**Background**
A maker of industrial robots needs an AC servo motor for a main arm joint. It drives the joint's reducer, reports its position and holds the arm when power is off. The drive and brake relay are in the robot's cabinet. We build 20,000 a year.

We are a mid-sized motor maker with machining, winding, assembly and test shops. Regular suppliers cover castings, forgings, bar, profiles, sheet metal, powder metal, plastics, rubber, magnets, electronics and standard parts.

**Goals**
- 1.3 kW: 8.3 N m rated at 1,500 rpm, 23 N m peak, 3,000 rpm top speed; smooth at creeping speed.
- Hold 16 N m without power, twice the arm's worst static load. Release on 24 V ±10%, also when hot.
- Resolve 0.001°. Keep the turn count without main power, and from a 3.6 V service battery while the harness is unplugged.
- Rotor inertia at least 10 kg cm², to suit the arm.
- 20,000 h bearing life at 1,500 rpm with 690 N radial at the shaft tip and 340 N axial.
- Works cost up to €300, position sensor included.

**Constraints**
- Reducer face: 130 mm square flange, pilot 110 h7 × 6, four M8 on a 145 mm circle.
- Shaft 22 h6, tip 44 mm ahead of the mounting face, last 34 mm usable, 6 × 6 key, M5 end thread.
- Up to 210 mm behind the mounting face and 120 mm above the axis at the connectors; otherwise within the flange's square. Up to 10 kg.
- Supply: 200 V three-phase, 11 A continuous, 28 A peak.
- Harness plugs, all entering from above: MIL-DTL-5015 18-10 for power, two-pin bayonet for the brake, ten-pin bayonet for position.
- 40 °C ambient, insulation class F, IP65 except at the shaft. Some reducers are oily, so a 30 × 47 × 6 shaft seal must be able to go in.
- A fitter must be able to draw the motor out of its pilot with ordinary screws.

---

**What the joint asks of the motor**

Rated power is 8.3 N m × 157 rad/s = 1,300 W. The worst shaft load is 690 N at the tip, 54 mm ahead of the front bearing's middle. The brake must hold 16 N m at rest and still release from 21.6 V with a hot coil.

**Short and wide, or long and thin**

The flange allows a stator of about 118 mm inside a 126 mm barrel. With a 71 mm rotor and a 51.8 mm stack, rated torque needs a shear of 8.3 / (2π × 0.0355² × 0.0518) = 20 kPa at the rotor surface, and peak torque 56 kPa. That is reasonable without a fan.

A 60 mm rotor would need a 73 mm stack for the same torque. The motor would then reach about 209 mm behind the flange, with only 1 mm left of the 210, and its inertia would fall. The wide motor wins.

**Where the brake goes**

Behind the rear bearing, the brake would be easy to reach. But it would need another wall, hang its hub beyond the bearing and bring the length to about 200 mm. Between rotor and rear bearing, the 29 mm yoke can be hollowed at the back, so the bearing reaches 8 mm into it. This saves length and a casting, at the price of opening the motor to change the brake.

**Stator and frame**

The stator has twelve separate teeth. A one-piece core must leave a lane in every slot for the winding needle; single teeth are wound from outside and fill better. Each carries 64 turns of 0.85 mm wire, with two parallel pairs of coils per phase. At 9.5 A each wire carries 4.75 A, or 8.4 A/mm². Line voltage induced at 3,000 rpm is about 0.87 / √3 × 314 = 158 V, which leaves 42 V under 200 V for the winding's own drop at load, still to be worked out. A ring-shaped board joins the coils, and potting carries their heat to the core.

The frame presses the teeth together. A cast pot with the flange in one piece would save a joint, but pores are a risk in a wall under steady tension, and its deep bore needs draft. An extruded 6063-T6 barrel has an even wall and brings ribs and screw ports with it. The butted teeth measure 118.2 mm and the seat 118. Heating the frame to 160 °C opens it by about 0.39 mm. At 110 °C aluminium has outgrown steel by 0.12 mm, so 0.08 mm of grip is left. Mean cold hoop stress is at most 0.2 / 118 × 69,000 = 117 MPa.

Shrinking distorts the frame, so both end registers are turned afterwards, true to the stator's bore. That protects the 0.5 mm air gap.

**Rotor: smoothness and inertia**

Ten poles against twelve teeth cog every 6°. Two rows of magnets set 3° apart cancel the main part. One lamination serves both rows, since it is turned over for the second. A glass-fibre band backs up the magnets' bond; at 3,000 rpm each 14 g magnet pulls outward with about 45 N.

Core and magnets give 4.9 and 3.0 kg cm², and the shaft and small parts about 2. That makes about 10 with no margin, so the rear balance ring is made 68 mm across and 14 mm thick. It adds 1.9.

**Shaft and bearings**

The front bearing, a 6206, is fixed by retaining rings. It carries 690 × 182 / 128 = 980 N radially. With 340 N axial and 130 N preload its equivalent load is about 1.4 kN, so life is (19.5 / 1.4)³ million turns, or about 30,000 h at 1,500 rpm. The rear 6204 carries 290 N and floats against a wave washer.

The shaft is 42CrMo4, ground between centres. Bending at the 22 mm shoulder is 22 MPa; even tripled by the sharp corner, it stays far below the steel's fatigue strength of about 300 MPa. At 23 N m the output key bears on the reducer's hub with about 44 MPa.

Steel sleeves in the aluminium bearing seats would cost two more pieces and their fitting. An 80 K rise opens the 62 mm seat by about 0.05 mm, more than its 0.03 mm interference. An O-ring in each seat is therefore meant to keep the outer ring from creeping.

**A brake whose gap needs no setting**

Six springs of 101 N push an armature against a friction disc. Torque is 606 N × 2 faces × 0.42 × 0.0386 m = 19.6 N m. The gap is a 10 mm spacer less a 4.8 mm armature and a 5 mm disc: 0.2 mm. All three are finished to size, so nobody adjusts it. A disc with bonded linings would put glue lines into that sum, so the disc is one piece of friction compound.

The coil takes 24 V at 15.7 W. At 21.6 V and 120 °C its pull is estimated at 940 N new and 630 N once wear has opened the gap to 0.38 mm, against springs of about 590 N by then.

**Position sensing**

A bought 20-bit unit resolves 360 / 2²⁰ = 0.00034°. Its taper is drawn into the shaft by a centre bolt. A thin spring plate stops its body turning but lets the shaft grow lengthways. A second receptacle takes the service battery; it has a second key, so the brake's plug cannot enter it.

**Castings and cost**

At 20,000 a year, die-casting the flange, rear housing and encoder cover in A380 pays for its tools, where milling from solid would cost time on every motor. The rear housing brings fins, connector box and lead tunnel in one piece. Brake yoke, hub and spacers are pressed from powder for the same reason. Flat metal parts are stamped.

The flange has an empty 47 mm seat for the optional seal, and M5 jacking holes beside the mounting holes. Its body screws sit in notches, with their heads 1 mm below the mounting face.

**Leads and sealing**

Phase leads run from the power receptacle to a keyed plug on the stator. The earth lead goes to a bare spot face in the box. Brake and encoder leads have their own plugs. Each has a loop, so receptacle, lid and cover lift clear before unplugging, and no lead crosses either joint of the frame. O-rings seal both frame joints. Sponge gaskets seal cover and lid, whose screws tighten on solid pads.

**Building it up on the shaft**

1. Build the rotor on the shaft and add the brake hub.
2. Press on the flange with its bearing.
3. Lower the wound frame over the rotor on guide posts.
4. Press on the rear housing with brake and bearing, the brake energised so that its disc finds the hub.
5. Fit encoder, plugs, cover and lid.

The tightest fits need an estimated 7 kN. Both bearings are pressed by the inner ring with the shaft itself supported, so this force never passes through the balls.

**Check against the brief**

- Torque, speed and current: sized for 8.3 and 23 N m at 9.5 and 28 A; to be tested, as is smoothness.
- Holding: 19.6 N m calculated, about 19 worn; to be tested, since 16 N m needs friction of at least 0.35.
- Release at 21.6 V: to be tested. The worn margin is only about 7%; if it fails, the coil must grow or the wear limit shrink.
- Resolution and turn count: met, 0.00034° and two battery inputs.
- Inertia: met, about 12 kg cm².
- Bearing life: met by calculation for fatigue, 30,000 h; the grease's life when hot is not yet calculated.
- Reducer face, shaft and harness: met, with pilot 109.98 × 6 mm, holes on 145 mm, shaft 21.99 mm, tip at 44 mm and plugs from above.
- Size: met, 188 mm behind the face, 105 mm above the axis, the rest within 130 mm.
- Mass: met, about 9 kg.
- 40 °C and class F: wire and slot paper are chosen for it, but the FR4 connection board, usually good for 130 °C, must become a class F laminate; winding temperature to be tested.
- IP65: to be tested. Without the optional seal, only the bearing's own seal closes the shaft end.
- Shaft seal and removal: met, with 6.5 mm free for the 6 mm seal and four M5 jacking holes.
- €300: not costed, which must be done before release. Extrusion, die-casting, powder parts and sleeveless bearing seats serve it.

Other weak spots: the front bearing seat loses its press fit when hot, and needs a steel sleeve if the ring still creeps. The stator dowel's hole raises the frame's hoop stress locally to a nominal 3 × 117 = 350 MPa, past the yield of 6063-T6 at about 200 MPa, so the hole's edge will yield. If cracks follow, the dowel must go and a jig set the core's angle, since a lighter shrink would lose its grip when hot. Both need heat cycling.

design.py (build123d, millimetres) builds the pieces and their assembly, and ends with product, the parts list, where each made piece names the folder of its shop programs. Its other words: bodies: what moves as one, the first standing still; joins: how the copies of a body hold; joints: a tree, each at 0 in the pose drawn; after: joints that move first; stops: copies that meet at the end of a range; springs: their two ends; cables: drawn only; order: each copy with the way it comes from, and how far; show: about six seconds of the product at work; stands: false if it is held, hung or bolted down; mounted: what a wall, door or bench holds; part_of: the larger machine; carries: the load of its use; yearly: how many are made in a year; spec: the ratings, loads, sizes and flows of such a product; drives: what moves each axis. Part 1 of 3:

FILE: design.py
"""AC servo motor, 1.3 kW, 130 mm flange, with holding brake and absolute encoder.

Pieces are drawn about the motor's axis: Z is the depth behind the mounting face, Y is up, X is to the right as seen from behind.
"""

from functools import cache
from math import cos, radians, sin, sqrt, tan

from build123d import *


# ---- General
STOCK = 0.5  # on the machined faces of castings
DRAFT, LONG_DRAFT = 1.5, 1
LEAD_IN = 0.5
SLIP = 0.04  # play of a spigot, off the male diameter
TIGHT = 0.03  # interference of a press fit
JOURNAL_OVER = 0.007  # both bearing journals: the middle of k5
GLUE_GAP = 0.05  # play of a bonded seat, off the male diameter
GASKET_T, GASKET_GAP = 1, 0.8  # the receptacles' rubber gaskets, free and squeezed
FOAM_T, FOAM_GAP = 1.5, 1  # the foam gaskets, free and squeezed; the screws tighten on pads as high as the gap
PITCH = {2.5: 0.45, 3: 0.5, 4: 0.7, 5: 0.8, 6: 1}
TAP_DRILL = {2.5: 2.05, 3: 2.5, 4: 3.3, 5: 4.2, 6: 5}
CLEARANCE = {2.5: 2.9, 3: 3.4, 4: 4.5, 5: 5.5, 6: 6.6, 8: 9}

# ---- Front flange: 130 mm servo flange, pilot 110 h7, four M8 on a 145 circle
FLANGE_W, FLANGE_CORNER, FLANGE_T = 130, 22.5, 12
PILOT_D, PILOT_H = 109.98, 6
MOUNT_R, MOUNT_ANGLE = 72.5, 45
JACK_R, JACK_ANGLE = 73, 53
RECESS_R, HUB_R, SEAL_SEAT_D = 50, 33, 47  # the seat takes a 30 x 47 x 6 shaft seal; none is fitted
SPOKE_W, SPOKE_H, SPOKE_ANGLE = 10, 3.5, 30
NOTCH_W, NOTCH_DEPTH = 12, 7
TIE_R, TIE_ANGLE, TIE_LENGTH, TIE_THREAD = 68, 30, 25, 18  # the eight M6 body screws
STUB_EDGE = 1.5
WEB_T, WEB_RIB_T, WEB_RIB_H, STUB_WALL = 4, 3.5, 6, 1.5
FRONT_BOSS_R, FRONT_BOSS_END = 36.3, 22.5
FRONT_BEARING, FRONT_BEARING_Z = (30, 62, 16), 2  # 6206, in an N7 seat
BORE_RING_GROOVE_D, BORE_RING_GROOVE_W, BORE_RING_T = 65, 2.15, 2  # DIN 472, 62

# ---- Frame
FRAME_Z0, FRAME_Z1, BARREL_R = 19, 82, 63
RIB_AT, RIB_W, RIB_TOP = 33, 12, 64.5
GROOVE_W, GROOVE_PITCH, GROOVE_DEPTH = 3.4, 5.1, 1.5
FRAME_BORE, STATOR_D, PORT_D, PORT_CHAMFER = 116, 118, 4.6, 6.4
FRONT_SPIGOT_D, REAR_SPIGOT_D, SPIGOT_L, SPIGOT_WALL = 122, 119, 5, 2.9
CORD, CORD_GROOVE_W, CORD_GROOVE_DEPTH, CORD_AT = 1.5, 2, 1.15, 2.3  # O-rings on the spigots, and in the bearing seats against creep
SHRINK = 0.2  # the butted ring of teeth over its seat; the frame is heated to 160 C to take it, and 0.08 is left when both run at 110 C
RING_SQUEEZE = 0.055  # the ring is drawn so much under its free radius, so its interference lies partly in the seat and partly in the twelve butt joints
DOWEL_D, DOWEL_HOLE, DOWEL_SLOT = 3, 2.98, 3.2  # the dowels, their reamed holes, and the holes and notches that they enter
DOWEL_L, DOWEL_NOTCH, DOWEL_ANGLE, DOWEL_Z = 6, 2.5, 285, 73  # near the frame's mouth, it guides the stator in

# ---- Rear housing
PLATE_T, LUG_L, SCOOP_R = 4.5, 10, 5.7
PLATE_EDGE, PLATE_NOTCH = 64, (2.4, 3)  # between the ribs the plate stands back, with a notch beside each
STEP_Z, HOUSING_END, NECK_R = 119, 145, 58.3
FIN_PITCH, FIN_T, FIN_R, FINS = 6, 3.2, 62.2, range(-4, 6)
COVER_SCREW_R, COVER_SCREW_ANGLE, COVER_BOSS, COVER_THREAD = 55.3, 53, (10.5, 12), 9
BOX_FOOT, BOX_W, BOX_TOP, BOX_CORNER = 56, 46.5, 72, 2.5
POWER_Z, TOWER_W, TOWER_TOP = 100, 35.8, 82.5
POWER_POCKET, POCKET_FLOOR, WINDOW_END = (30.4, 21.4), 62, 105
EARTH_Z, EARTH_Y, EARTH_SEAT_D = 109, POCKET_FLOOR - STOCK, 10  # spot-faced and left bare
LID_Z, LID_W, LID_L, LID_T, LID_SCREWS = 131.3, 45.6, 26, 2, (38, 18.4)
LID_POCKET, LID_WINDOW, LID_PAD_R = (32.6, 14.6), (16, 12), 2.8
TUNNEL_MOUTH, TUNNEL_TIP, TUNNEL_END = (32.4, 54.6, 69.2), (30.4, 58, 68.2), 113.8  # width, floor's radius, roof
REAR_WALL_Z, YOKE_SEAT_Z, YOKE_SEAT_R, REGISTER_Z = 140, 139, 45, 131
REAR_BEARING, REAR_BEARING_Z = (20, 47, 14), 131  # 6204
REAR_BOSS_R, REAR_BOSS_Z0, REAR_BOSS_Z1, SHAFT_HOLE_R = 26.5, 130, 149, 14
WAVE_D, WAVE_T, WAVES, WAVE_H, WAVE_PRELOAD = (39, 46), 0.45, 4, 1.5, 0.2  # 108 N/mm from 2.7 free: 130 N at 1140 MPa
PEG_R, PEG_ANGLE, PEG_Z, PEG_L = 48, 218, 136, 12  # a dowel through the rear wall clocks both the brake and the cover
COVER_SPIGOT_D, COVER_SPIGOT_END, COVER_PLAY = 75, 149, 0.15  # the cover centres nothing
TETHER_R, TETHER_Z, TETHER_T = 29.5, 153.5, 0.3
SMALL_THREAD, BOX_THREAD = 7, 8.5  # depths of the M3 threads

# ---- Encoder cover
COVER_Z, COVER_END = HOUSING_END + FOAM_GAP, 188
COVER_RIM_R, COVER_RIM_T, CUP_R, CUP_WALL = 56, 3.8, 40, 2.9
EAR_R, EAR_T = 5.3, 4.4
EAR_PAD_R = 4.5
FLAP_W, FLAP_TOP = 39, 71.8  # closes the box's tunnel
PEDESTAL_X, PEDESTAL_Z0, PEDESTAL_TOP = (-30, 18), 166.7, 43.3
PEDESTAL_CORE_Y = 39.5
SIGNAL_Z, SIGNAL_X, BATTERY_X, SIGNAL_HOLE_D, SIGNAL_THREAD = 177.5, -18.5, 6, 14, 4

# ---- Receptacles
POWER_FLANGE, POWER_FLANGE_T, POWER_SCREWS = 35, 2.5, 27  # MIL-DTL-5015 box receptacle, shell 18
POWER_THREAD_D, POWER_THREAD_PITCH, POWER_H, POWER_BORE = 28.6, 1.41, 21.7, 24.2  # 1-1/8-18 UNEF
PIN_D, PIN_SPACING, PIN_CUP, INSERT_D, INSERT_TOP, INSERT_BOTTOM = 2.4, 8, 11, 21, 7, 5  # arrangement 18-10
POWER_GASKET_W = 36.6
SMALL_FLANGE, SMALL_FLANGE_T, SMALL_SCREWS, SMALL_SHELL_D, SMALL_H, SMALL_CUP = 20, 2, 15, 14.6, 9.5, 8
BRAKE_X, PANEL_SHELL_H = 9, 7.5
PANEL_THREAD_D, PANEL_PITCH, PANEL_THREAD_L, PANEL_CUP, PANEL_PINS, PANEL_NUT = 10, 0.75, 7, 10, 4, (12, 2.5)
PANEL_RING, PANEL_GROOVE = (11, 1), (1.3, 0.75)  # O-ring under the shell: bore and cord, its groove's width and depth
PANEL_FLAT = 4.3  # from the axis; it stops the receptacle turning in the lid
BATTERY_PINS, BATTERY_KEYS = 2.4, (90, 210)  # three pins and a second key shut out the brake's plug
CAP_H, CAP_D = 16, 16
BOX_WASHER = (6, 3.2, 0.4)  # DIN 6798 A; its teeth cut the paint

# ---- Shaft: end 22 h6 with a DIN 6885 key
TIP_Z, TIP_D, SHOULDER_Z, TIP_CENTRE_R = -44, 21.99, -10, 3.3
TIP_KEY, TIP_KEY_Z, TIP_THREAD = (6, 6, 25, 3.5), -28.5, 12  # width, height, length, keyway depth
COLLAR_D, COLLAR_END, CORE_SEAT_D, CORE_SEAT_END = 37, 21.5, 34, 91
CORE_KEYWAY = (5, 2)
HUB_Z, HUB_L, HUB_BORE, HUB_KEY = CORE_SEAT_END, 18, 26, (8, 7, 16, 4)
FRONT_RING, HUB_RING = (28.6, 1.6, 1.5), (24.9, 1.3, 1.2)  # DIN 471, 30 and 26: groove diameter, groove width, thickness
TAIL_Z, TAPER_D, TAPER_L, TAPER_THREAD = 149, 9.25, 10, 22  # 1:10 encoder taper
KEY_ANGLE = 270

# ---- Stator: 12 divided teeth, 64 turns of 0.85 wire on each: 8.3 N m at 9.5 A, 23 N m at 28 A
SHEET, SHEETS = 0.35, 148
CORE_Z, CORE_L = 24.5, SHEET * SHEETS
TEETH, TOOTH_ANGLE, BORE_R = 12, 15, 36
TOOTH_W, SHOE_R, SHOE_W, YOKE_R, TONGUE_AT, TONGUE_R = 10.5, 38, 15, 52.5, 56.6, 1.3
BOBBIN_WALL, BOBBIN_CHEEK, BOBBIN_BRIDGE, BOBBIN_RISE, BOBBIN_LEG, BOBBIN_DRAFT, BOBBIN_PLAY = 0.9, 1.6, 2.5, 10, 25.7, 0.5, 0.2
LINER_T, LINER_GAP, LINER_MOUTH = 0.18, 0.06, 2  # aramid paper, between core and bobbins
WIRE_D, TAILS, COIL_GAP = 0.85, (42, 48.5), 0.4
BOARD_Z, BOARD_T, BOARD_R = CORE_Z + CORE_L + BOBBIN_RISE, 1.6, (38, 54)
PAD_Y, PAD_PITCH, LEAD_D, PAD_HOLE, TAIL_HOLE = 42, 5.7, 2, 2, 1.2
PHASE_SOCKET, PHASE_PLUG = (18.4, 7.5, 12), (16, 4.6, 14)  # across, along the motor, high
PHASE_SOCKET_Y, PHASE_FLOOR = 39, 4
POTTING_R, POTTING_Z, WEDGE = (37, 54.8), (13, 90), (1.6, 4.8)

# ---- Rotor: 10 poles in two skewed rows
POLES, SKEW, ROTOR_R = 10, 3, 30.5
MAGNET_T, MAGNET_EDGE, MAGNET_ARC, BAND_T = 4.7, 1.8, 33.5, 0.3
LOCATOR_W, LOCATOR_H = 1.1, 0.6
FRONT_BALANCE, REAR_BALANCE = (60, CORE_Z - COLLAR_END), (68, 14)  # the rear ring adds the inertia that an arm motor needs

# ---- Brake: 6 springs of 101 N, two faces at 38.6 mm, friction 0.42: 20 N m
# At 120 C and 21.6 V the coil pulls 940 N across the new gap, and still beats the springs when wear has opened it to 0.38.
BRAKE_D, BRAKE_BORE, YOKE_Z, BRAKE_GAP = 103, 44, 110, 0.2  # the ground spacers and armature and the faced disc leave the gap, within 0.05
YOKE_BORE, YOKE_RECESS_D, INNER_POLE_L = 40, 55, 19.5  # behind the inner pole the yoke clears the bearing boss
COIL_POCKET, COIL_POCKET_DEPTH = (33.5, 41.5), 23
LEAD_HOLE_D, LEAD_HOLE_Z, LEAD_SLOT = 5, 130, (8.2, 6.5)
BRAKE_SOCKET, BRAKE_PLUG, BRAKE_FLOOR = (8, 6.5, 6), (6, 3.8, 9), 1.5  # sunk in the yoke's slot; across, along the motor, high
BRAKE_CIRCLE_R, BRAKE_SCREW_ANGLE, YOKE_SCREW_HEAD, SPRINGS = 46.5, 38, 11.2, 6
SPRING_D, SPRING_WIRE, SPRING_COILS, SPRING_FREE, SPRING_POCKET_D, SPRING_POCKET_DEPTH = 7, 1.3, 9, 23, 7.5, 17
ARMATURE_T, SIDE_PLATE_T = 4.8, 3.9
DISC_D, DISC_T, TRACK_BORE, DISC_RELIEF = 83, 5, 71, 0.3
SPLINES, SPLINE_R, SPLINE_DEPTH, SPLINE_FLANK, SPLINE_PLAY, SPLINE_LEAD_IN = 20, 20, 2, 30, 0.2, 1.5
SPACER_D, SPACER_BORE = 8.5, 5.3
ARMATURE_Z = YOKE_Z - BRAKE_GAP - ARMATURE_T
DISC_Z = ARMATURE_Z - DISC_T
SIDE_PLATE_Z = DISC_Z - SIDE_PLATE_T
SPACER_L = YOKE_Z - SIDE_PLATE_Z - SIDE_PLATE_T
SPRING_FITTED = SPRING_POCKET_DEPTH + BRAKE_GAP

# ---- Encoder
ENCODER_D, ENCODER_Z, ENCODER_L, ENCODER_SCREW_R, ENCODER_BOLT_Z = 48, 155, 26, 18, 171
TETHER_FRAME, TETHER_BEAM, TETHER_PAD, TETHER_HUB, TETHER_BORE = (53, 46), 1.2, 8, 11, 16
SOCKET_ANGLE, SOCKET_R, SOCKET_Z, PLUG = 120, 20, 164, (4.2, 12.5, 5.7)  # JST GH, 9 ways
ENCODER_LEAD_D = 3  # six cores of 0.08 mm2 in a screen

# ---- Labels, without their print: (length, width, depth of the middle, angle)
LABEL_T = 0.1
RATING_LABEL, CAUTION_LABEL, HEAT_LABEL = (39, 27, 52, 90), (35, 17, 53, 185), (17, 15, 50, -7)

UP = (Align.CENTER, Align.CENTER, Align.MIN)
DOWN = (Align.CENTER, Align.CENTER, Align.MAX)


# ---------------------------------------------------------------- helpers
def polar(r, angle):
    return r * cos(radians(angle)), r * sin(radians(angle))


def circle_of(r, count, start=0):
    return [polar(r, start + 360 * k / count) for k in range(count)]


def corners(a, b, centre=(0, 0)):
    return [(centre[0] + i * a / 2, centre[1] + j * b / 2) for i, j in ((1, 1), (-1, 1), (-1, -1), (1, -1))]


def lean(length, angle=DRAFT):
    return length * tan(radians(angle))


def depth(z):
    return Plane.XY.offset(z)


def deck(y, x=0, z=0):
    """A level plane at height y; its own y points to the front."""
    return Plane((x, y, z), x_dir=(1, 0, 0), z_dir=(0, 1, 0))


def outline(points, plane=Plane.XZ):
    """A polygon of (a, b) or (a, b, corner radius); on XZ it is the half section (r, z) of a round piece."""
    with BuildSketch(plane) as s:
        with BuildLine():
            Polyline([p[:2] for p in points], close=True)
        make_face()
        for a, b, r in (p for p in points if len(p) == 3):
            fillet(s.vertices().sort_by_distance((a, b, 0))[0], r)
    return s.sketch


def ring_section(r0, r1, z0, z1):
    return outline([(r0, z0), (r1, z0), (r1, z1), (r0, z1)])


def drilled_depth(d, thread):
    return thread + 3 * PITCH[d]


class TappedHole(BasePartObject):
    """A blind thread and its drilled core, going down from the workplane."""

    def __init__(self, d, thread):
        r, end = TAP_DRILL[d] / 2, drilled_depth(d, thread)
        half = Wire.make_polygon([(x, 0, -z) for x, z in ((0, 0), (d / 2, 0), (d / 2, thread), (r, thread), (r, end), (0, end + r / tan(radians(70))))])
        super().__init__(Solid.revolve(Face(half), 360, Axis.Z), mode=Mode.SUBTRACT)


def rib_bars():
    """Middle lines of the four bars whose ends are the eight ribs."""
    return [Rot(0, 0, turn) * Pos(side * RIB_AT, 0) for turn in (0, 90) for side in (1, -1)]


def spigot_path(d, root, way):
    """A spigot from its tip to its root; way is +1 if it points to the rear."""
    r, tip = (d - SLIP) / 2, root + way * SPIGOT_L
    return [(r - LEAD_IN, tip), (r, tip - way * LEAD_IN), (r, root)]


def cord_groove(d, root, way):
    z = root + way * CORD_AT
    return ring_section(d / 2 - CORD_GROOVE_DEPTH, d / 2, z - CORD_GROOVE_W / 2, z + CORD_GROOVE_W / 2)


def creep_groove(bearing, z):
    return ring_section(0, bearing[1] / 2 + CORD_GROOVE_DEPTH, z - CORD_GROOVE_W / 2, z + CORD_GROOVE_W / 2)


# ---------------------------------------------------------------- front flange
FLANGE_INSIDE_R = FRONT_SPIGOT_D / 2 - STOCK
FRONT_SPIGOT_END = FRAME_Z0 - SPIGOT_L
COLLAR_PATH = [(FRONT_SPIGOT_D / 2 + LEAD_IN, FRAME_Z0), (FRONT_SPIGOT_D / 2, FRAME_Z0 - 2 * LEAD_IN), (FRONT_SPIGOT_D / 2, FRONT_SPIGOT_END - 0.5), (FLANGE_INSIDE_R - 1, FRONT_SPIGOT_END - 0.5)]
BORE_RING_Z = FRONT_BEARING_Z + FRONT_BEARING[2]
PILOT_PATH = [(PILOT_D / 2 - LEAD_IN, -PILOT_H), (PILOT_D / 2, LEAD_IN - PILOT_H), (PILOT_D / 2, 0)]
SEAL_SEAT_PATH = [(SEAL_SEAT_D / 2 + LEAD_IN, -PILOT_H), (SEAL_SEAT_D / 2, LEAD_IN - PILOT_H), (SEAL_SEAT_D / 2, FRONT_BEARING_Z)]
FRONT_SEAT_R, FRONT_CREEP_Z = (FRONT_BEARING[1] - TIGHT) / 2, FRONT_BEARING_Z + FRONT_BEARING[2] / 2
FRONT_SEAT_PATH = [(FRONT_SEAT_R + LEAD_IN, FRONT_BOSS_END), (FRONT_SEAT_R, FRONT_BOSS_END - LEAD_IN), (FRONT_SEAT_R, FRONT_BEARING_Z)]


@cache
def screw_notches():
    with BuildPart() as p:
        for k in range(4):
            x, y = polar(TIE_R, TIE_ANGLE)
            with BuildSketch(depth(-STOCK).rotated((0, 0, 90 * k))):
                with Locations((x + NOTCH_W / 2, y)):
                    SlotCenterToCenter(NOTCH_W, NOTCH_W + 2 * STOCK)
            extrude(amount=NOTCH_DEPTH + STOCK, taper=2 * DRAFT + 0.5)
    return p.part


@cache
def flange_casting():
    back, pilot, seat = FRAME_Z0 + STOCK, PILOT_D / 2 + STOCK, FRONT_BEARING[1] / 2 - 0.3
    with BuildPart() as p:
        # Plate, and behind it the collar and rib stubs that meet the frame
        with Locations((0, 0, -STOCK)):
            Box(FLANGE_W + 10, FLANGE_W + 10, FLANGE_T + STOCK, align=UP)
        with BuildSketch(depth(FLANGE_T)):
            Circle(BARREL_R + 0.2)
            with Locations(*rib_bars()):
                RectangleRounded(RIB_W + 0.4, FLANGE_W, STUB_EDGE)
        extrude(amount=back - FLANGE_T, taper=DRAFT + 0.3)
        with BuildSketch(depth(-STOCK)):
            RectangleRounded(FLANGE_W, FLANGE_W, FLANGE_CORNER)
        extrude(amount=back + STOCK, taper=DRAFT, mode=Mode.INTERSECT)
        # Pilot with the recess round the hub; behind, the room for the end turns and the bearing boss
        revolve(outline([(0, -PILOT_H), (pilot - 0.2, -PILOT_H), (pilot, -STOCK), (0, -STOCK)]), Axis.Z)
        revolve(outline([(HUB_R, -PILOT_H), (HUB_R + 0.4, 0, 1.5), (RECESS_R - 0.4, 0, 1.5), (RECESS_R, -PILOT_H)]), Axis.Z, mode=Mode.SUBTRACT)
        revolve(outline([(0, 1), (FRONT_BOSS_R, 1), (FRONT_BOSS_R, WEB_T), (FRONT_BOSS_R - 0.8, FRONT_BOSS_END), (0, FRONT_BOSS_END)]), Axis.Z)
        revolve(outline([(FRONT_BOSS_R - 0.8, FRONT_BOSS_END), (FRONT_BOSS_R, WEB_T, 2), (FLANGE_INSIDE_R - 0.65, WEB_T, 1.2),
            (FLANGE_INSIDE_R, back), (FLANGE_INSIDE_R, FRONT_BOSS_END)]), Axis.Z, mode=Mode.SUBTRACT)
        # Three spokes in the recess
        for k in range(3):
            side = Plane.YZ.offset(HUB_R - 3).rotated((0, 0, SPOKE_ANGLE + 120 * k))
            side.origin = (*polar(HUB_R - 3, SPOKE_ANGLE + 120 * k), 0)
            w = SPOKE_W / 2
            half = [(w, -SPOKE_H, 1), (w + 0.3, 0.05, 1.2), (w + 2, 0.05), (w + 2, 1)]
            extrude(outline([*half, *[(-a, *rest) for a, *rest in half[::-1]]], side), RECESS_R - HUB_R + 5, dir=side.z_dir)
        # Six ribs behind the web
        with BuildSketch(depth(WEB_T - 1)):
            with PolarLocations((FRONT_BOSS_R + FLANGE_INSIDE_R) / 2, 6):
                Rectangle(FLANGE_INSIDE_R - FRONT_BOSS_R + 3, WEB_RIB_T)
        extrude(amount=WEB_RIB_H + 1, taper=4)
        # Cored bores and screw notches
        revolve(outline([(0, -PILOT_H), (SEAL_SEAT_D / 2 - 0.3, -PILOT_H), (SEAL_SEAT_D / 2 - 0.8, FRONT_BEARING_Z + STOCK),
            (seat - 0.8, FRONT_BEARING_Z + STOCK, 1), (seat, FRONT_BOSS_END), (0, FRONT_BOSS_END)]), Axis.Z, mode=Mode.SUBTRACT)
        add(screw_notches(), mode=Mode.SUBTRACT)
        # Cored from behind: the screw holes, and the four rib stubs that have no screw
        holes = (MOUNT_R, MOUNT_ANGLE, CLEARANCE[8], -STOCK, FLANGE_T), (JACK_R, JACK_ANGLE, TAP_DRILL[5], -STOCK, FLANGE_T), (TIE_R, TIE_ANGLE, CLEARANCE[6], NOTCH_DEPTH, back)
        for r, angle, d, z0, z1 in holes:
            with Locations((0, 0, z0)):
                with PolarLocations(r, 4, angle):
                    Cone(d / 2 - 0.8, d / 2 - 0.2, z1 - z0, align=UP, mode=Mode.SUBTRACT)
        for k in range(4):
            with BuildSketch(depth(back).rotated((0, 0, 90 * k))) as pocket:
                with Locations((RIB_AT, RIB_TOP - STUB_WALL - 0.4)):
                    Rectangle(RIB_W - 2 * STUB_WALL, 20, align=(Align.CENTER, Align.MAX))
                Circle(FRONT_SPIGOT_D / 2 + STUB_WALL, mode=Mode.SUBTRACT)
                fillet(pocket.vertices(), 1.2)
            extrude(amount=WEB_T - back, taper=2.4, mode=Mode.SUBTRACT)
        # Reliefs beside each bolt seat
        with BuildSketch(depth(FLANGE_T)):
            with PolarLocations(BARREL_R + 2.2, 4, MOUNT_ANGLE):
                SlotOverall(16, 3, rotation=90)
            with PolarLocations(JACK_R + 1, 4, 90 - JACK_ANGLE):
                Circle(2)
        extrude(amount=-5, taper=5, mode=Mode.SUBTRACT)
    return p.part


def make_front_flange():
    far = FLANGE_W
    with BuildPart() as p:
        add(flange_casting())
        # Turned from the front: mounting face, pilot, seal seat
        revolve(outline([*PILOT_PATH, (far, 0), (far, -PILOT_H)]), Axis.Z, mode=Mode.SUBTRACT)
        revolve(outline([(0, -PILOT_H), *SEAL_SEAT_PATH, (0, FRONT_BEARING_Z)]), Axis.Z, mode=Mode.SUBTRACT)
        # Turned from behind: joint face, the collar's register, bearing seat, ring grooves
        revolve(outline([*COLLAR_PATH, (COLLAR_PATH[-1][0], far), (far, far), (far, FRAME_Z0)]), Axis.Z, mode=Mode.SUBTRACT)
        revolve(outline([(0, FRONT_BOSS_END), *FRONT_SEAT_PATH, (0, FRONT_BEARING_Z)]), Axis.Z, mode=Mode.SUBTRACT)
        revolve(ring_section(0, BORE_RING_GROOVE_D / 2, BORE_RING_Z - 0.1, BORE_RING_Z - 0.1 + BORE_RING_GROOVE_W), Axis.Z, mode=Mode.SUBTRACT)
        revolve(creep_groove(FRONT_BEARING, FRONT_CREEP_Z), Axis.Z, mode=Mode.SUBTRACT)
        # Mounting holes, M5 jacking holes, body screw holes
        for r, angle, d in ((MOUNT_R, MOUNT_ANGLE, CLEARANCE[8]), (JACK_R, JACK_ANGLE, 5), (TIE_R, TIE_ANGLE, CLEARANCE[6])):
            with PolarLocations(r, 4, angle):
                Cylinder(d / 2, FRAME_Z0, align=UP, mode=Mode.SUBTRACT)
    return p.part


# ---------------------------------------------------------------- frame
REAR_SPIGOT_END = FRAME_Z1 - SPIGOT_L
FRAME_REGISTER_PATH = [(REAR_SPIGOT_D / 2 + LEAD_IN, FRAME_Z1), (REAR_SPIGOT_D / 2, FRAME_Z1 - 2 * LEAD_IN), (REAR_SPIGOT_D / 2, REAR_SPIGOT_END)]
FRAME_BORE_PATH = [(STATOR_D / 2, CORE_Z + CORE_L), (STATOR_D / 2, CORE_Z), (FRAME_BORE / 2 - 1, CORE_Z)]


@cache
def frame_profile():
    """The extruded section: barrel, eight grooved ribs, a screw port in each."""
    with BuildSketch() as s:
        Circle(BARREL_R)
        with Locations(*rib_bars()):
            Rectangle(RIB_W, 2 * RIB_TOP)
        fillet([v for v in s.vertices() if abs(Vector(v).length - BARREL_R) < 0.01], 1)
        with Locations(*rib_bars()):
            with GridLocations(GROOVE_PITCH, 2 * RIB_TOP, 2, 2):
                RectangleRounded(GROOVE_W, 2 * GROOVE_DEPTH, 0.6, mode=Mode.SUBTRACT)
        fillet([v for v in s.vertices() if abs(max(abs(v.X), abs(v.Y)) - RIB_TOP) < 0.01], 0.5)
        Circle(FRAME_BORE / 2, mode=Mode.SUBTRACT)
        with Locations(*circle_of(TIE_R, 4, TIE_ANGLE), *circle_of(TIE_R, 4, -TIE_ANGLE)):
            Circle(PORT_D / 2, mode=Mode.SUBTRACT)
    return s.sketch


def make_frame():
    with BuildPart() as p:
        with BuildSketch(depth(FRONT_SPIGOT_END)):
            add(frame_profile())
        extrude(amount=FRAME_Z1 - FRONT_SPIGOT_END)
        # Front spigot with its O-ring groove, the rear housing's register and the stator's seat
        revolve(outline([*spigot_path(FRONT_SPIGOT_D, FRAME_Z0, -1), (FLANGE_W, FRAME_Z0), (FLANGE_W, FRONT_SPIGOT_END)]), Axis.Z, mode=Mode.SUBTRACT)
        revolve(cord_groove(FRONT_SPIGOT_D, FRAME_Z0, -1), Axis.Z, mode=Mode.SUBTRACT)
        revolve(outline([(0, FRAME_Z1), *FRAME_REGISTER_PATH, *FRAME_BORE_PATH, (0, CORE_Z)]), Axis.Z, mode=Mode.SUBTRACT)
        for z, way in ((FRAME_Z0, -1), (FRAME_Z1, 1)):
            with Locations(*[Plane((x, y, z), z_dir=(0, 0, way)) for x, y in circle_of(TIE_R, 4, TIE_ANGLE)]):
                TappedHole(6, TIE_THREAD)
                Cone(2, PORT_CHAMFER / 2, PORT_CHAMFER / 2 - 2, align=DOWN, mode=Mode.SUBTRACT)
        with Locations(Plane((0, 0, DOWEL_Z), z_dir=(*polar(1, DOWEL_ANGLE), 0))):
            Cylinder(DOWEL_HOLE / 2, BARREL_R + 1, align=UP, mode=Mode.SUBTRACT)
    return p.part


# ---------------------------------------------------------------- rear housing
HOUSING_FACE = FRAME_Z1 - STOCK  # the die's parting
PEG_AT, REAR_CREEP_Z = polar(PEG_R, PEG_ANGLE), REAR_BEARING_Z + REAR_BEARING[2] / 2
WAVE_SEAT_Z = REAR_BEARING_Z + REAR_BEARING[2] + WAVE_H
REAR_SEAT_R = (REAR_BEARING[1] + 0.02) / 2  # the outer ring floats
REAR_SEAT_PATH = [(REAR_SEAT_R + LEAD_IN, REAR_BOSS_Z0), (REAR_SEAT_R, REAR_BOSS_Z0 + LEAD_IN), (REAR_SEAT_R, WAVE_SEAT_Z)]
REGISTER_PATH = [(BRAKE_D / 2 + 2 * LEAD_IN, REGISTER_Z - 3), (BRAKE_D / 2, REGISTER_Z), (BRAKE_D / 2, YOKE_SEAT_Z), (YOKE_SEAT_R + 0.8, YOKE_SEAT_Z)]
COVER_SPIGOT_R = (COVER_SPIGOT_D - COVER_PLAY) / 2
COVER_SPIGOT_PATH = [(COVER_SPIGOT_R - LEAD_IN, COVER_SPIGOT_END), (COVER_SPIGOT_R, COVER_SPIGOT_END - LEAD_IN), (COVER_SPIGOT_R, HOUSING_END)]
POWER_HOLES = corners(POWER_SCREWS, POWER_SCREWS, (0, POWER_Z))
LID_HOLES, LID_Y = corners(*LID_SCREWS, (0, LID_Z)), BOX_TOP + FOAM_GAP


@cache
def housing_room():
    """The inside of the rear housing, as the core forms it"""
    r, tip, seat = REAR_SPIGOT_D / 2 - SPIGOT_WALL, REAR_SPIGOT_END - STOCK, REAR_SEAT_R - 0.3
    neck, register, floor = NECK_R - 5, BRAKE_D / 2 - 0.4, WAVE_SEAT_Z - STOCK
    with BuildPart() as p:
        revolve(outline([
            (0, tip), (r, tip), (r - 1, STEP_Z - 5, 2), (neck, STEP_Z - 1, 2), (neck - 0.5, REGISTER_Z - 2.2, 1), (register, REGISTER_Z - 0.5), (register - 0.4, YOKE_SEAT_Z - STOCK, 0.8),
            (YOKE_SEAT_R + 1.5, YOKE_SEAT_Z - STOCK), (YOKE_SEAT_R, REAR_WALL_Z, 1), (REAR_BOSS_R + 0.6, REAR_WALL_Z, 1.5), (REAR_BOSS_R, REAR_BOSS_Z0), (seat, REAR_BOSS_Z0), (seat - 0.7, floor, 0.8),
            (SHAFT_HOLE_R - 0.3, floor), (SHAFT_HOLE_R - 0.6, REAR_BOSS_Z1), (0, REAR_BOSS_Z1)]), Axis.Z)
    return p.part


@cache
def box_pockets():
    """The rooms under the power receptacle and the lid, with their windows for the leads"""
    long, short = POWER_POCKET
    with BuildPart() as p:
        with BuildSketch(deck(TOWER_TOP, z=POWER_Z)):
            RectangleRounded(long, short, 1.3)
            RectangleRounded(short, long - 0.6, 1.3)
        extrude(amount=BOX_FOOT - 8 - TOWER_TOP, taper=1.7)
        # A ledge is left for the earth screw
        with BuildSketch(deck(40, z=WINDOW_END + 9)):
            RectangleRounded(short + 1, 20, 1)
        extrude(amount=POCKET_FLOOR - 40, taper=2.6, mode=Mode.SUBTRACT)
        with BuildSketch(deck(BOX_TOP, z=LID_Z)):
            SlotOverall(*LID_POCKET)
        extrude(amount=-5, taper=4.5)
        with BuildSketch(deck(BOX_TOP - 5, z=LID_Z - 0.5)):
            SlotOverall(*LID_WINDOW)
        extrude(amount=-20, taper=2.2)
    return p.part


@cache
def box_tunnel():
    """Cores the box out from behind and joins its two rooms; the encoder cover closes it"""
    with BuildPart() as p:
        for z, (width, floor, roof) in ((HOUSING_END + STOCK, TUNNEL_MOUTH), (TUNNEL_END, TUNNEL_TIP)):
            with BuildSketch(depth(z)) as s:
                with Locations((0, roof)):
                    Rectangle(width, 25, align=(Align.CENTER, Align.MAX))
                Circle(floor, mode=Mode.SUBTRACT)
                fillet(s.vertices(), 1.2)
        loft()
    return p.part


@cache
def housing_casting():
    end, spigot = HOUSING_END + STOCK, REAR_SPIGOT_D / 2 + STOCK
    step_r, ring = BARREL_R - lean(STEP_Z - HOUSING_FACE, LONG_DRAFT), COVER_SPIGOT_D / 2 + STOCK
    with BuildPart() as p:
        # Barrel, neck, the cover's spigot and the back of the bearing boss
        revolve(outline([
            (0, REAR_SPIGOT_END - STOCK), (spigot - 0.2, REAR_SPIGOT_END - STOCK), (spigot, HOUSING_FACE), (BARREL_R, HOUSING_FACE), (step_r, STEP_Z), (NECK_R - 1, STEP_Z + 2), (NECK_R - 1, end),
            (ring, end), (ring - 0.2, COVER_SPIGOT_END), (ring - 3.5, COVER_SPIGOT_END), (ring - 3.9, end, 1), (REAR_BOSS_R + 0.4, end, 1), (REAR_BOSS_R, REAR_BOSS_Z1), (0, REAR_BOSS_Z1)]), Axis.Z)
        # Front plate: the ends of the frame's ribs, and on three sides a notched web between them
        reach, (notch_w, notch_depth) = RIB_TOP + 0.3, PLATE_NOTCH
        with BuildSketch(depth(HOUSING_FACE)):
            with Locations(*rib_bars()):
                RectangleRounded(RIB_W + 0.4, 2 * reach, 1)
        extrude(amount=PLATE_T + STOCK, taper=DRAFT + 0.7)
        for edge, width in ((PLATE_EDGE, 2 * (RIB_AT - notch_w) - RIB_W), (PLATE_EDGE - notch_depth, 2 * RIB_AT)):
            with BuildSketch(depth(HOUSING_FACE)):
                RectangleRounded(2 * edge, width, 1)
                with Locations((0, -edge / 2)):
                    RectangleRounded(width, edge, 1)
            extrude(amount=PLATE_T + STOCK, taper=DRAFT + 0.7)
        # Four screw lugs, each with a scoop for the head
        with BuildSketch(depth(HOUSING_FACE)):
            with PolarLocations(0, 4):
                with Locations((reach - 12, RIB_AT)):
                    RectangleRounded(24, RIB_W + 0.4, 1)
        extrude(amount=LUG_L + STOCK, taper=DRAFT + 0.7)
        with Locations((0, 0, FRAME_Z1 + LUG_L)):
            with PolarLocations(TIE_R, 4, TIE_ANGLE):
                Cone(SCOOP_R, SCOOP_R + 0.7, STEP_Z + 2 - FRAME_Z1 - LUG_L, align=UP, mode=Mode.SUBTRACT)
        # Neck with fins on both sides and below, and one beside the box
        fins = [(turn, k) for turn in (90, 180, 270) for k in FINS] + [(0, FINS[-1])]
        for z in (STEP_Z - 1, end):
            less = lean(z - STEP_Z + 1, LONG_DRAFT)
            with BuildSketch(depth(z)) as neck:
                with Locations(Rot(0, 0, 45)):
                    Circle(NECK_R - less)
                for turn, k in fins:
                    tip = sqrt((FIN_R - FIN_T / 2) ** 2 - (k * FIN_PITCH) ** 2)
                    with Locations(Rot(0, 0, turn) * Pos(k * FIN_PITCH, tip - 5)):
                        SlotCenterToCenter(10, FIN_T - 2 * less, rotation=90)
                fillet([v for v in neck.vertices() if abs(Vector(v).length - NECK_R + less) < 0.01 and abs(v.X - v.Y) > 0.01], 0.6)
        loft(ruled=True)
        # Plinth under the box, and the bosses for the cover's screws
        with BuildSketch(depth(STEP_Z - 1)):
            Circle(FIN_R)
            with Locations((0, FIN_R)):
                Rectangle(2 * FINS[-2] * FIN_PITCH + FIN_T, 30, mode=Mode.INTERSECT)
        extrude(amount=end - STEP_Z + 1, taper=LONG_DRAFT)
        for z in (STEP_Z - 1, end):
            with BuildSketch(depth(z)):
                RectangleRounded(*(side - 2 * lean(z - STEP_Z + 1, LONG_DRAFT) for side in COVER_BOSS), 2.5)
        boss = loft(ruled=True, mode=Mode.PRIVATE)
        with PolarLocations(COVER_SCREW_R, 4, COVER_SCREW_ANGLE):
            add(boss)
        # Two posts for the encoder's spring plate
        with Locations((0, 0, HOUSING_END)):
            with PolarLocations(TETHER_R, 2):
                Cone(4, 3.6, TETHER_Z + STOCK - HOUSING_END, align=UP)
        # Connector box with its tower
        front = POWER_Z - TOWER_W / 2
        with BuildPart() as box:
            with BuildSketch(deck(BOX_FOOT, z=(front + end + 1) / 2)):
                RectangleRounded(BOX_W, end + 1 - front, BOX_CORNER)
            extrude(amount=BOX_TOP - BOX_FOOT, taper=DRAFT)
            fillet(box.edges().group_by(Axis.Y)[-1], 0.6)
            with BuildSketch(deck(BOX_FOOT, z=POWER_Z)):
                RectangleRounded(TOWER_W, TOWER_W - 0.3, BOX_CORNER + 1)
            extrude(amount=TOWER_TOP - BOX_FOOT, taper=DRAFT)
            fillet([e for e in box.edges() if abs(e.center().Y - BOX_TOP) < 0.01 and abs(e.center().X) < TOWER_W / 2 and POWER_Z - 5 < e.center().Z < STEP_Z], 0.8)
            split(bisect_by=depth(end), keep=Keep.BOTTOM)
        # Four pads for the lid
        with Locations(*[deck(BOX_TOP, x, z) for x, z in LID_HOLES]):
            Cone(LID_PAD_R, LID_PAD_R - 0.1, FOAM_GAP, align=UP)
        add(housing_room(), mode=Mode.SUBTRACT)
        add(box_pockets(), mode=Mode.SUBTRACT)
        add(box_tunnel(), mode=Mode.SUBTRACT)
        # Cored leads for the body screws and the cover's screws
        with Locations((0, 0, HOUSING_FACE)):
            with PolarLocations(TIE_R, 4, TIE_ANGLE):
                Cone(CLEARANCE[6] / 2 - 0.65, CLEARANCE[6] / 2 - 0.1, LUG_L + STOCK, align=UP, mode=Mode.SUBTRACT)
        with Locations((0, 0, end)):
            with PolarLocations(COVER_SCREW_R, 4, COVER_SCREW_ANGLE):
                Cone(TAP_DRILL[4] / 2 - 0.4, TAP_DRILL[4] / 2 - 0.05, 6, align=DOWN, mode=Mode.SUBTRACT)
    return p.part


def make_rear_housing():
    far = FLANGE_W
    with BuildPart() as p:
        add(housing_casting())
        # Turned from the front: spigot, O-ring groove, brake register, bearing seat
        revolve(outline([(0, 0), (0, REAR_SPIGOT_END), *spigot_path(REAR_SPIGOT_D, FRAME_Z1, -1), (far, FRAME_Z1), (far, 0)]), Axis.Z, mode=Mode.SUBTRACT)
        revolve(cord_groove(REAR_SPIGOT_D, FRAME_Z1, -1), Axis.Z, mode=Mode.SUBTRACT)
        revolve(outline([*REGISTER_PATH, (REGISTER_PATH[-1][0], REGISTER_PATH[0][1])]), Axis.Z, mode=Mode.SUBTRACT)
        revolve(outline([(0, REAR_BOSS_Z0), *REAR_SEAT_PATH, (SHAFT_HOLE_R, WAVE_SEAT_Z), (SHAFT_HOLE_R, REAR_BOSS_Z1), (0, REAR_BOSS_Z1)]), Axis.Z, mode=Mode.SUBTRACT)
        revolve(creep_groove(REAR_BEARING, REAR_CREEP_Z), Axis.Z, mode=Mode.SUBTRACT)
        # Turned from behind: posts, cover spigot, gasket face
        revolve(outline([(0, COVER_END), (0, TETHER_Z), (COVER_SPIGOT_PATH[0][0], TETHER_Z), *COVER_SPIGOT_PATH, (far, HOUSING_END), (far, COVER_END)]), Axis.Z, mode=Mode.SUBTRACT)
        # Holes along the axis
        with Locations((0, 0, FRAME_Z1)):
            with PolarLocations(TIE_R, 4, TIE_ANGLE):
                Cylinder(CLEARANCE[6] / 2, LUG_L, align=UP, mode=Mode.SUBTRACT)
        with Locations((0, 0, HOUSING_END)):
            with PolarLocations(COVER_SCREW_R, 4, COVER_SCREW_ANGLE):
                TappedHole(4, COVER_THREAD)
            with PolarLocations(BRAKE_CIRCLE_R, 3, BRAKE_SCREW_ANGLE):
                CounterSinkHole(CLEARANCE[5] / 2, YOKE_SCREW_HEAD / 2, HOUSING_END - YOKE_SEAT_Z + 1, 90)
            with Locations(PEG_AT):
                Cylinder(DOWEL_HOLE / 2, HOUSING_END - YOKE_SEAT_Z + 1, align=DOWN, mode=Mode.SUBTRACT)
        with Locations((0, 0, TETHER_Z)):
            with PolarLocations(TETHER_R, 2):
                TappedHole(3, SMALL_THREAD)
        # Threads in the box: receptacle, lid, earth
        with Locations(*[deck(TOWER_TOP, x, z) for x, z in POWER_HOLES], *[deck(LID_Y, x, z) for x, z in LID_HOLES]):
            TappedHole(3, BOX_THREAD)
        with Locations(deck(EARTH_Y, z=EARTH_Z)):
            Cylinder(EARTH_SEAT_D / 2, 2 * STOCK, align=UP, mode=Mode.SUBTRACT)
            Cylinder(2, 10, align=DOWN, mode=Mode.SUBTRACT)
    return p.part


def flatted_round(play=0):
    """The brake receptacle's neck, or with play its D-hole"""
    with BuildSketch() as s:
        Circle(PANEL_THREAD_D / 2 + play)
        with Locations((-PANEL_FLAT - play, 0)):
            Rectangle(PANEL_THREAD_D, PANEL_THREAD_D, align=(Align.MAX, Align.CENTER), mode=Mode.SUBTRACT)
    return s.sketch


def make_box_lid():
    with BuildPart() as p:
        with BuildSketch():
            RectangleRounded(LID_W, LID_L, 3.5)
            with Locations(*corners(*LID_SCREWS)):
                Circle(CLEARANCE[3] / 2, mode=Mode.SUBTRACT)
            with Locations((BRAKE_X, 0)):
                add(flatted_round(0.1), mode=Mode.SUBTRACT)
        extrude(amount=LID_T)
    return p.part


def make_lid_gasket():
    notch = LID_PAD_R + 0.3
    with BuildPart() as p:
        with BuildSketch() as s:
            Rectangle(LID_W, LID_L)
            with Locations(*corners(LID_SCREWS[0] + 2 * notch, LID_SCREWS[1] + 2 * notch)):
                RectangleRounded(4 * notch, 4 * notch, notch, mode=Mode.SUBTRACT)
            fillet([v for v in s.vertices() if abs(v.X) > LID_W / 2 - 0.01 or abs(v.Y) > LID_L / 2 - 0.01], 0.5)
            SlotOverall(*LID_POCKET, mode=Mode.SUBTRACT)
        extrude(amount=FOAM_T)
    return p.part


# ---------------------------------------------------------------- encoder cover
COVER_FACE = HOUSING_END - STOCK  # the die's parting
COVER_REGISTER_PATH = [
    (COVER_SPIGOT_D / 2 + LEAD_IN, HOUSING_END), (COVER_SPIGOT_D / 2 + LEAD_IN, COVER_Z), (COVER_SPIGOT_D / 2, COVER_Z + LEAD_IN),
    (COVER_SPIGOT_D / 2, COVER_SPIGOT_END + 0.5), (COVER_SPIGOT_D / 2 - 1, COVER_SPIGOT_END + 1.5)]
SIGNAL_HOLES = [hole for x in (SIGNAL_X, BATTERY_X) for hole in corners(SMALL_SCREWS, SMALL_SCREWS, (x, SIGNAL_Z))]
COVER_PEG_END = PEG_Z + PEG_L + 0.5


def flap_outline(plane):
    w, root = FLAP_W / 2, COVER_RIM_R - 8
    return outline([(-w - 1, root), (w + 1, root), (w, FLAP_TOP, 2.5), (-w, FLAP_TOP, 2.5)], plane)


@cache
def cover_room():
    r, end = CUP_R - CUP_WALL, COVER_END - CUP_WALL
    with BuildPart() as p:
        revolve(outline([(0, COVER_FACE), (r, COVER_FACE), (r - lean(end - COVER_FACE), end, 1.5), (0, end)]), Axis.Z)
    return p.part


@cache
def pedestal_holes():
    with BuildPart() as p:
        with Locations(*[deck(PEDESTAL_TOP, x, SIGNAL_Z) for x in (SIGNAL_X, BATTERY_X)]):
            Cone(SIGNAL_HOLE_D / 2 - 0.9, SIGNAL_HOLE_D / 2, 22, align=DOWN)
    return p.part


@cache
def cover_casting():
    rim, (x0, x1) = COVER_Z + COVER_RIM_T, PEDESTAL_X
    with BuildPart() as p:
        revolve(outline([(0, COVER_FACE), (COVER_RIM_R, COVER_FACE), (COVER_RIM_R - 0.2, rim, 0.8), (CUP_R, rim + 1, 2), (CUP_R - lean(COVER_END - rim), COVER_END, 2), (0, COVER_END)]), Axis.Z)
        with Locations((0, 0, COVER_FACE)):
            with PolarLocations(COVER_SCREW_R, 4, COVER_SCREW_ANGLE):
                Cone(EAR_R, EAR_R - 0.25, COVER_Z + EAR_T - COVER_FACE, align=UP)
        with BuildPart():
            extrude(flap_outline(depth(COVER_FACE)), rim - COVER_FACE, dir=(0, 0, 1))
            split(bisect_by=Plane((0, COVER_RIM_R - 4, rim - 0.2), z_dir=(0, *polar(1, 90 - 2 * DRAFT))), keep=Keep.BOTTOM)
        # Pedestal: its sides draw to the rear, its front leans for the slide
        with BuildPart() as pedestal:
            with BuildSketch(depth(PEDESTAL_Z0 - 1)):
                with Locations(((x0 + x1) / 2, PEDESTAL_TOP)):
                    Rectangle(x1 - x0, 50)
            extrude(amount=COVER_END - PEDESTAL_Z0 + 1, taper=DRAFT)
            extrude(outline([(15, PEDESTAL_Z0 - 1), (PEDESTAL_TOP, PEDESTAL_Z0, 0.8), (PEDESTAL_TOP, COVER_END), (15, COVER_END)], Plane.YZ), CUP_R, both=True, mode=Mode.INTERSECT)
        add(cover_room(), mode=Mode.SUBTRACT)
        add(pedestal_holes(), mode=Mode.SUBTRACT)
        # Cored from behind between the receptacles
        with Locations(((SIGNAL_X + BATTERY_X) / 2, PEDESTAL_CORE_Y, COVER_END)):
            Cone(1.6, 2.1, 14, align=DOWN, mode=Mode.SUBTRACT)
    return p.part


def make_encoder_cover():
    with BuildPart() as p:
        add(cover_casting())
        revolve(outline([(0, 0), (FLANGE_W, 0), (FLANGE_W, HOUSING_END), *COVER_REGISTER_PATH, (0, COVER_REGISTER_PATH[-1][1])]), Axis.Z, mode=Mode.SUBTRACT)
        # The gasket's land is milled down round four pads
        with BuildSketch(depth(HOUSING_END)):
            Circle(FLANGE_W)
            with PolarLocations(COVER_SCREW_R, 4, COVER_SCREW_ANGLE):
                Circle(EAR_PAD_R, mode=Mode.SUBTRACT)
        extrude(amount=FOAM_GAP, mode=Mode.SUBTRACT)
        with Locations((0, 0, HOUSING_END)):
            with PolarLocations(COVER_SCREW_R, 4, COVER_SCREW_ANGLE):
                Cylinder(CLEARANCE[4] / 2, FOAM_GAP + EAR_T, align=UP, mode=Mode.SUBTRACT)
        with Locations(*[deck(PEDESTAL_TOP, x, z) for x, z in SIGNAL_HOLES]):
            TappedHole(2.5, SIGNAL_THREAD)
        with Locations((*PEG_AT, COVER_PEG_END)):
            Cylinder(DOWEL_SLOT / 2, COVER_PEG_END - HOUSING_END, align=DOWN, mode=Mode.SUBTRACT)
    return p.part


def make_cover_gasket():
    with BuildPart() as p:
        with BuildSketch() as s:
            Circle(COVER_RIM_R)
            add(flap_outline(Plane.XY))
            with PolarLocations(COVER_SCREW_R, 4, COVER_SCREW_ANGLE):
                Circle(EAR_PAD_R + 0.5, mode=Mode.SUBTRACT)
            fillet([v for v in s.vertices() if abs(Vector(v).length - COVER_RIM_R) < 0.01 and abs(v.Y) > 1], 0.8)
            Circle(COVER_SPIGOT_D / 2 + 0.5, mode=Mode.SUBTRACT)
            with Locations(PEG_AT):
                Circle(DOWEL_D / 2 + 0.5, mode=Mode.SUBTRACT)
        extrude(amount=FOAM_T)
    return p.part

# ---------------------------------------------------------------- rotor
FRONT_JOURNAL_R, REAR_JOURNAL_R = (FRONT_BEARING[0] + JOURNAL_OVER) / 2, (REAR_BEARING[0] + JOURNAL_OVER) / 2
CORE_SEAT_R, HUB_SEAT_R = (CORE_SEAT_D - GLUE_GAP) / 2, (HUB_BORE - GLUE_GAP) / 2
HUB_RING_Z = HUB_Z + HUB_L + 0.2
SHOULDER_R = FRONT_BEARING[0] / 2 - 0.05
SHAFT_FRONT_PATH = [
    (TIP_D / 2 - 1, TIP_Z), (TIP_D / 2, TIP_Z + 1), (TIP_D / 2, SHOULDER_Z), (SHOULDER_R - LEAD_IN, SHOULDER_Z), (SHOULDER_R, SHOULDER_Z + LEAD_IN), (SHOULDER_R, FRONT_BEARING_Z - 1.5),
    (FRONT_JOURNAL_R, FRONT_BEARING_Z - 0.2), (FRONT_JOURNAL_R, BORE_RING_Z), (COLLAR_D / 2, BORE_RING_Z)]
SHAFT_REAR_PATH = [
    (REAR_JOURNAL_R - LEAD_IN, TAIL_Z), (REAR_JOURNAL_R, TAIL_Z - LEAD_IN), (REAR_JOURNAL_R, REAR_BEARING_Z),
    (HUB_SEAT_R - 0.3, REAR_BEARING_Z), (HUB_SEAT_R, REAR_BEARING_Z - LEAD_IN), (HUB_SEAT_R, HUB_Z),
    (CORE_SEAT_R - LEAD_IN, CORE_SEAT_END), (CORE_SEAT_R, CORE_SEAT_END - LEAD_IN), (CORE_SEAT_R, COLLAR_END), (COLLAR_D / 2, COLLAR_END)]
TAPER_PATH = [(TAPER_D / 2, TAIL_Z), (TAPER_D / 2 - TAPER_L / 20, TAIL_Z - TAPER_L)]
RING_GROOVES = [(FRONT_RING[0], FRONT_BEARING_Z - FRONT_RING[1], FRONT_RING[1]), (HUB_RING[0], HUB_RING_Z, HUB_RING[1])]  # diameter, front edge, width
CORE_KEYWAY_L = CORE_SEAT_END - COLLAR_END + 2
KEYWAYS = [  # width, length, middle, floor's distance from the axis
    (TIP_KEY[0] - TIGHT, TIP_KEY[2], TIP_KEY_Z, round(TIP_D) / 2 - TIP_KEY[3]),
    (CORE_KEYWAY[0], CORE_KEYWAY_L, COLLAR_END + 0.5 + CORE_KEYWAY_L / 2, CORE_SEAT_D / 2 - CORE_KEYWAY[1] + 0.2),
    (HUB_KEY[0], HUB_KEY[2], HUB_Z + HUB_L / 2, HUB_BORE / 2 - HUB_KEY[3])]


def key_plane(floor, z):
    return Plane((*polar(floor, KEY_ANGLE), z), x_dir=(0, 0, 1), z_dir=(*polar(1, KEY_ANGLE), 0))


def make_shaft():
    with BuildPart() as p:
        revolve(outline([(0, TIP_Z), *SHAFT_FRONT_PATH, *SHAFT_REAR_PATH[::-1], *TAPER_PATH, (0, TAIL_Z - TAPER_L)]), Axis.Z)
        for d, z, w in RING_GROOVES:
            revolve(ring_section(d / 2, COLLAR_D / 2, z, z + w), Axis.Z, mode=Mode.SUBTRACT)
        for w, length, z, floor in KEYWAYS:
            with BuildSketch(key_plane(floor, z)):
                SlotOverall(length, w)
            extrude(amount=5, mode=Mode.SUBTRACT)
        with Locations(Plane((0, 0, TIP_Z), z_dir=(0, 0, -1))):
            TappedHole(5, TIP_THREAD)
            Cone(2, TIP_CENTRE_R, TIP_CENTRE_R - 2, align=DOWN, mode=Mode.SUBTRACT)
        with Locations((0, 0, TAIL_Z)):
            TappedHole(5, TAPER_THREAD)
    return p.part


def make_rotor_lamination():
    """Ribs between the magnets stand half the skew off the key tab: turned over, the same sheet serves the second row."""
    with BuildPart() as p:
        with BuildSketch():
            Circle(ROTOR_R)
            with PolarLocations(ROTOR_R, POLES, KEY_ANGLE + SKEW / 2):
                Rectangle(2 * LOCATOR_H, LOCATOR_W)
            Circle(CORE_SEAT_D / 2, mode=Mode.SUBTRACT)
            with Locations(Rot(0, 0, KEY_ANGLE) * Pos(CORE_SEAT_D / 2, 0)):
                Rectangle(2 * CORE_KEYWAY[1] - 0.8, CORE_KEYWAY[0] - 0.1)
        extrude(amount=SHEET)
    return p.part


def make_magnet():
    half, edge = MAGNET_ARC / 2, ROTOR_R + MAGNET_EDGE
    with BuildPart() as p:
        with BuildSketch():
            with BuildLine():
                ThreePointArc(polar(ROTOR_R, -half), (ROTOR_R, 0), polar(ROTOR_R, half))
                Line(polar(ROTOR_R, half), polar(edge, half))
                ThreePointArc(polar(edge, half), (ROTOR_R + MAGNET_T, 0), polar(edge, -half))
                Line(polar(edge, -half), polar(ROTOR_R, -half))
            make_face()
        extrude(amount=CORE_L / 2)
    return p.part


def plain_ring(outer_d, inner_d, length):
    with BuildPart() as p:
        with BuildSketch():
            Circle(outer_d / 2)
            Circle(inner_d / 2, mode=Mode.SUBTRACT)
        extrude(amount=length)
    return p.part


def make_magnet_band():
    return plain_ring(2 * (ROTOR_R + MAGNET_T + BAND_T), 2 * (ROTOR_R + MAGNET_T), CORE_L)


BALANCE_LEAD_IN = [(CORE_SEAT_D / 2 + LEAD_IN, 0), (CORE_SEAT_D / 2, LEAD_IN)]


def balance_ring(d, t):
    with BuildPart() as p:
        revolve(outline([*BALANCE_LEAD_IN, (CORE_SEAT_D / 2, t), (d / 2, t), (d / 2, 0)]), Axis.Z)
    return p.part


def make_front_balance_ring():
    return balance_ring(*FRONT_BALANCE)


def make_rear_balance_ring():
    return balance_ring(*REAR_BALANCE)


# ---------------------------------------------------------------- stator
HALF_SLOT = 180 / TEETH
DRUM_W = TOOTH_W + 2 * (BOBBIN_PLAY + BOBBIN_WALL) + 0.5  # over the tips of the bobbin's legs, which the draft spreads
CHEEKS = [SHOE_R + BOBBIN_PLAY + BOBBIN_CHEEK / 2, YOKE_R - BOBBIN_PLAY - BOBBIN_CHEEK / 2]  # middle of each cheek, from the axis
COIL_R = (CHEEKS[0] + BOBBIN_CHEEK / 2, CHEEKS[1] - BOBBIN_CHEEK / 2)
TOOTH_ANGLES = [TOOTH_ANGLE + 360 * k / TEETH for k in range(TEETH)]
PHASE_PADS, PHASE_Z = [(k * PAD_PITCH, PAD_Y) for k in (1, 0, -1)], BOARD_Z + BOARD_T + PHASE_SOCKET[1] / 2


def sector_width(r, gap):
    return 2 * (r * tan(radians(HALF_SLOT)) - gap)


def make_tooth_lamination():
    """One tooth with its share of the yoke, along +X; a tongue and a groove locate it on its neighbours, and the frame presses the ring together."""
    r = (STATOR_D + SHRINK) / 2 - RING_SQUEEZE
    with BuildPart() as p:
        with BuildSketch():
            Circle(r)
            # The butt faces meet on the free ring's axis
            with Locations((-RING_SQUEEZE, 0)):
                Polygon((0, 0), polar(STATOR_D, -HALF_SLOT), polar(STATOR_D, HALF_SLOT), align=None, mode=Mode.INTERSECT)
            Circle(BORE_R, mode=Mode.SUBTRACT)
            slot = [(SHOE_R, TOOTH_W / 2), (YOKE_R, TOOTH_W / 2), (YOKE_R, SHOE_W), (BORE_R - 3, SHOE_W), (BORE_R - 3, SHOE_W / 2 - 1.5), (SHOE_R, SHOE_W / 2)]
            Polygon(*slot, align=None, mode=Mode.SUBTRACT)
            Polygon(*[(x, -y) for x, y in slot[::-1]], align=None, mode=Mode.SUBTRACT)
            with Locations(polar(TONGUE_AT, HALF_SLOT)):
                Circle(TONGUE_R)
            with Locations(polar(TONGUE_AT, -HALF_SLOT)):
                Circle(TONGUE_R + 0.05, mode=Mode.SUBTRACT)
            with Locations((r, 0)):
                Rectangle(2 * DOWEL_NOTCH, DOWEL_SLOT, mode=Mode.SUBTRACT)
        extrude(amount=SHEET)
    return p.part


def make_slot_liner():
    """Covers shoe, tooth and yoke for the whole stack, under the bobbins' joint; its two flaps are folded over the wound coil. Drawn about the middle of the stack."""
    lips = [(r, sector_width(r, LINER_GAP) / 2) for r in (YOKE_R, SHOE_R)]
    with BuildPart() as p:
        with BuildSketch():
            slot = Polygon((SHOE_R, TOOTH_W / 2), (YOKE_R, TOOTH_W / 2), *lips, align=None)
            offset(slot, -LINER_T, kind=Kind.INTERSECTION, mode=Mode.SUBTRACT)
            with Locations((Vector(lips[0]) + Vector(lips[1])) / 2):
                Rectangle(LINER_MOUTH, 1, rotation=HALF_SLOT, mode=Mode.SUBTRACT)
        extrude(amount=CORE_L / 2, both=True)
    return p.part


@cache
def tooth_pocket():
    with BuildPart() as p:
        with BuildSketch():
            with Locations(((SHOE_R + YOKE_R) / 2, 0)):
                Rectangle(YOKE_R - SHOE_R + 4, DRUM_W - 2 * BOBBIN_WALL)
        extrude(amount=BOBBIN_LEG, taper=BOBBIN_DRAFT + 0.05)
    return p.part


def make_bobbin_half():
    """Two cheeks and a saddle; the legs, from z = 0, reach the middle of the stack."""
    top, w = BOBBIN_LEG + BOBBIN_BRIDGE, DRUM_W / 2
    with BuildPart() as p:
        with BuildSketch():
            for r in CHEEKS:
                with Locations((r, 0)):
                    Rectangle(BOBBIN_CHEEK, sector_width(r - BOBBIN_CHEEK / 2, 0.3))
        extrude(amount=BOBBIN_LEG + BOBBIN_RISE, taper=BOBBIN_DRAFT + 0.05)
        slim = w - lean(top, BOBBIN_DRAFT + 0.05)
        extrude(outline([(-w, 0), (w, 0), (slim, top, 2), (-slim, top, 2)], Plane.YZ.offset(CHEEKS[0])), CHEEKS[1] - CHEEKS[0], dir=(1, 0, 0))
        add(tooth_pocket(), mode=Mode.SUBTRACT)
    return p.part


@cache
def coil_body():
    """The winding's outside with its two tails, about the middle of the stack."""
    with BuildPart() as p:
        for r in COIL_R:
            build = (sector_width(r, COIL_GAP) - DRUM_W) / 2
            with BuildSketch(Plane.YZ.offset(r)):
                RectangleRounded(DRUM_W + 2 * build, CORE_L + 2 * (BOBBIN_BRIDGE + build), 2 + build)
        loft()
        with Locations(*[(r, 0, CORE_L / 2 + BOBBIN_BRIDGE + 1) for r in TAILS]):
            Cylinder(WIRE_D / 2, BOBBIN_RISE - BOBBIN_BRIDGE + BOARD_T, align=UP)
    return p.part


def make_coil():
    with BuildPart() as p:
        add(coil_body())
        with BuildSketch(Plane.YZ):
            RectangleRounded(DRUM_W, CORE_L + 2 * BOBBIN_BRIDGE, 2)
        extrude(amount=YOKE_R, mode=Mode.SUBTRACT)
    return p.part


def make_connection_board():
    with BuildPart() as p:
        with BuildSketch():
            Circle(BOARD_R[1])
            Circle(BOARD_R[0], mode=Mode.SUBTRACT)
            with Locations(*[polar(r, a) for r in TAILS for a in TOOTH_ANGLES]):
                Circle(TAIL_HOLE / 2, mode=Mode.SUBTRACT)
            with Locations(*PHASE_PADS):
                Circle(PAD_HOLE / 2, mode=Mode.SUBTRACT)
        extrude(amount=BOARD_T)
    return p.part
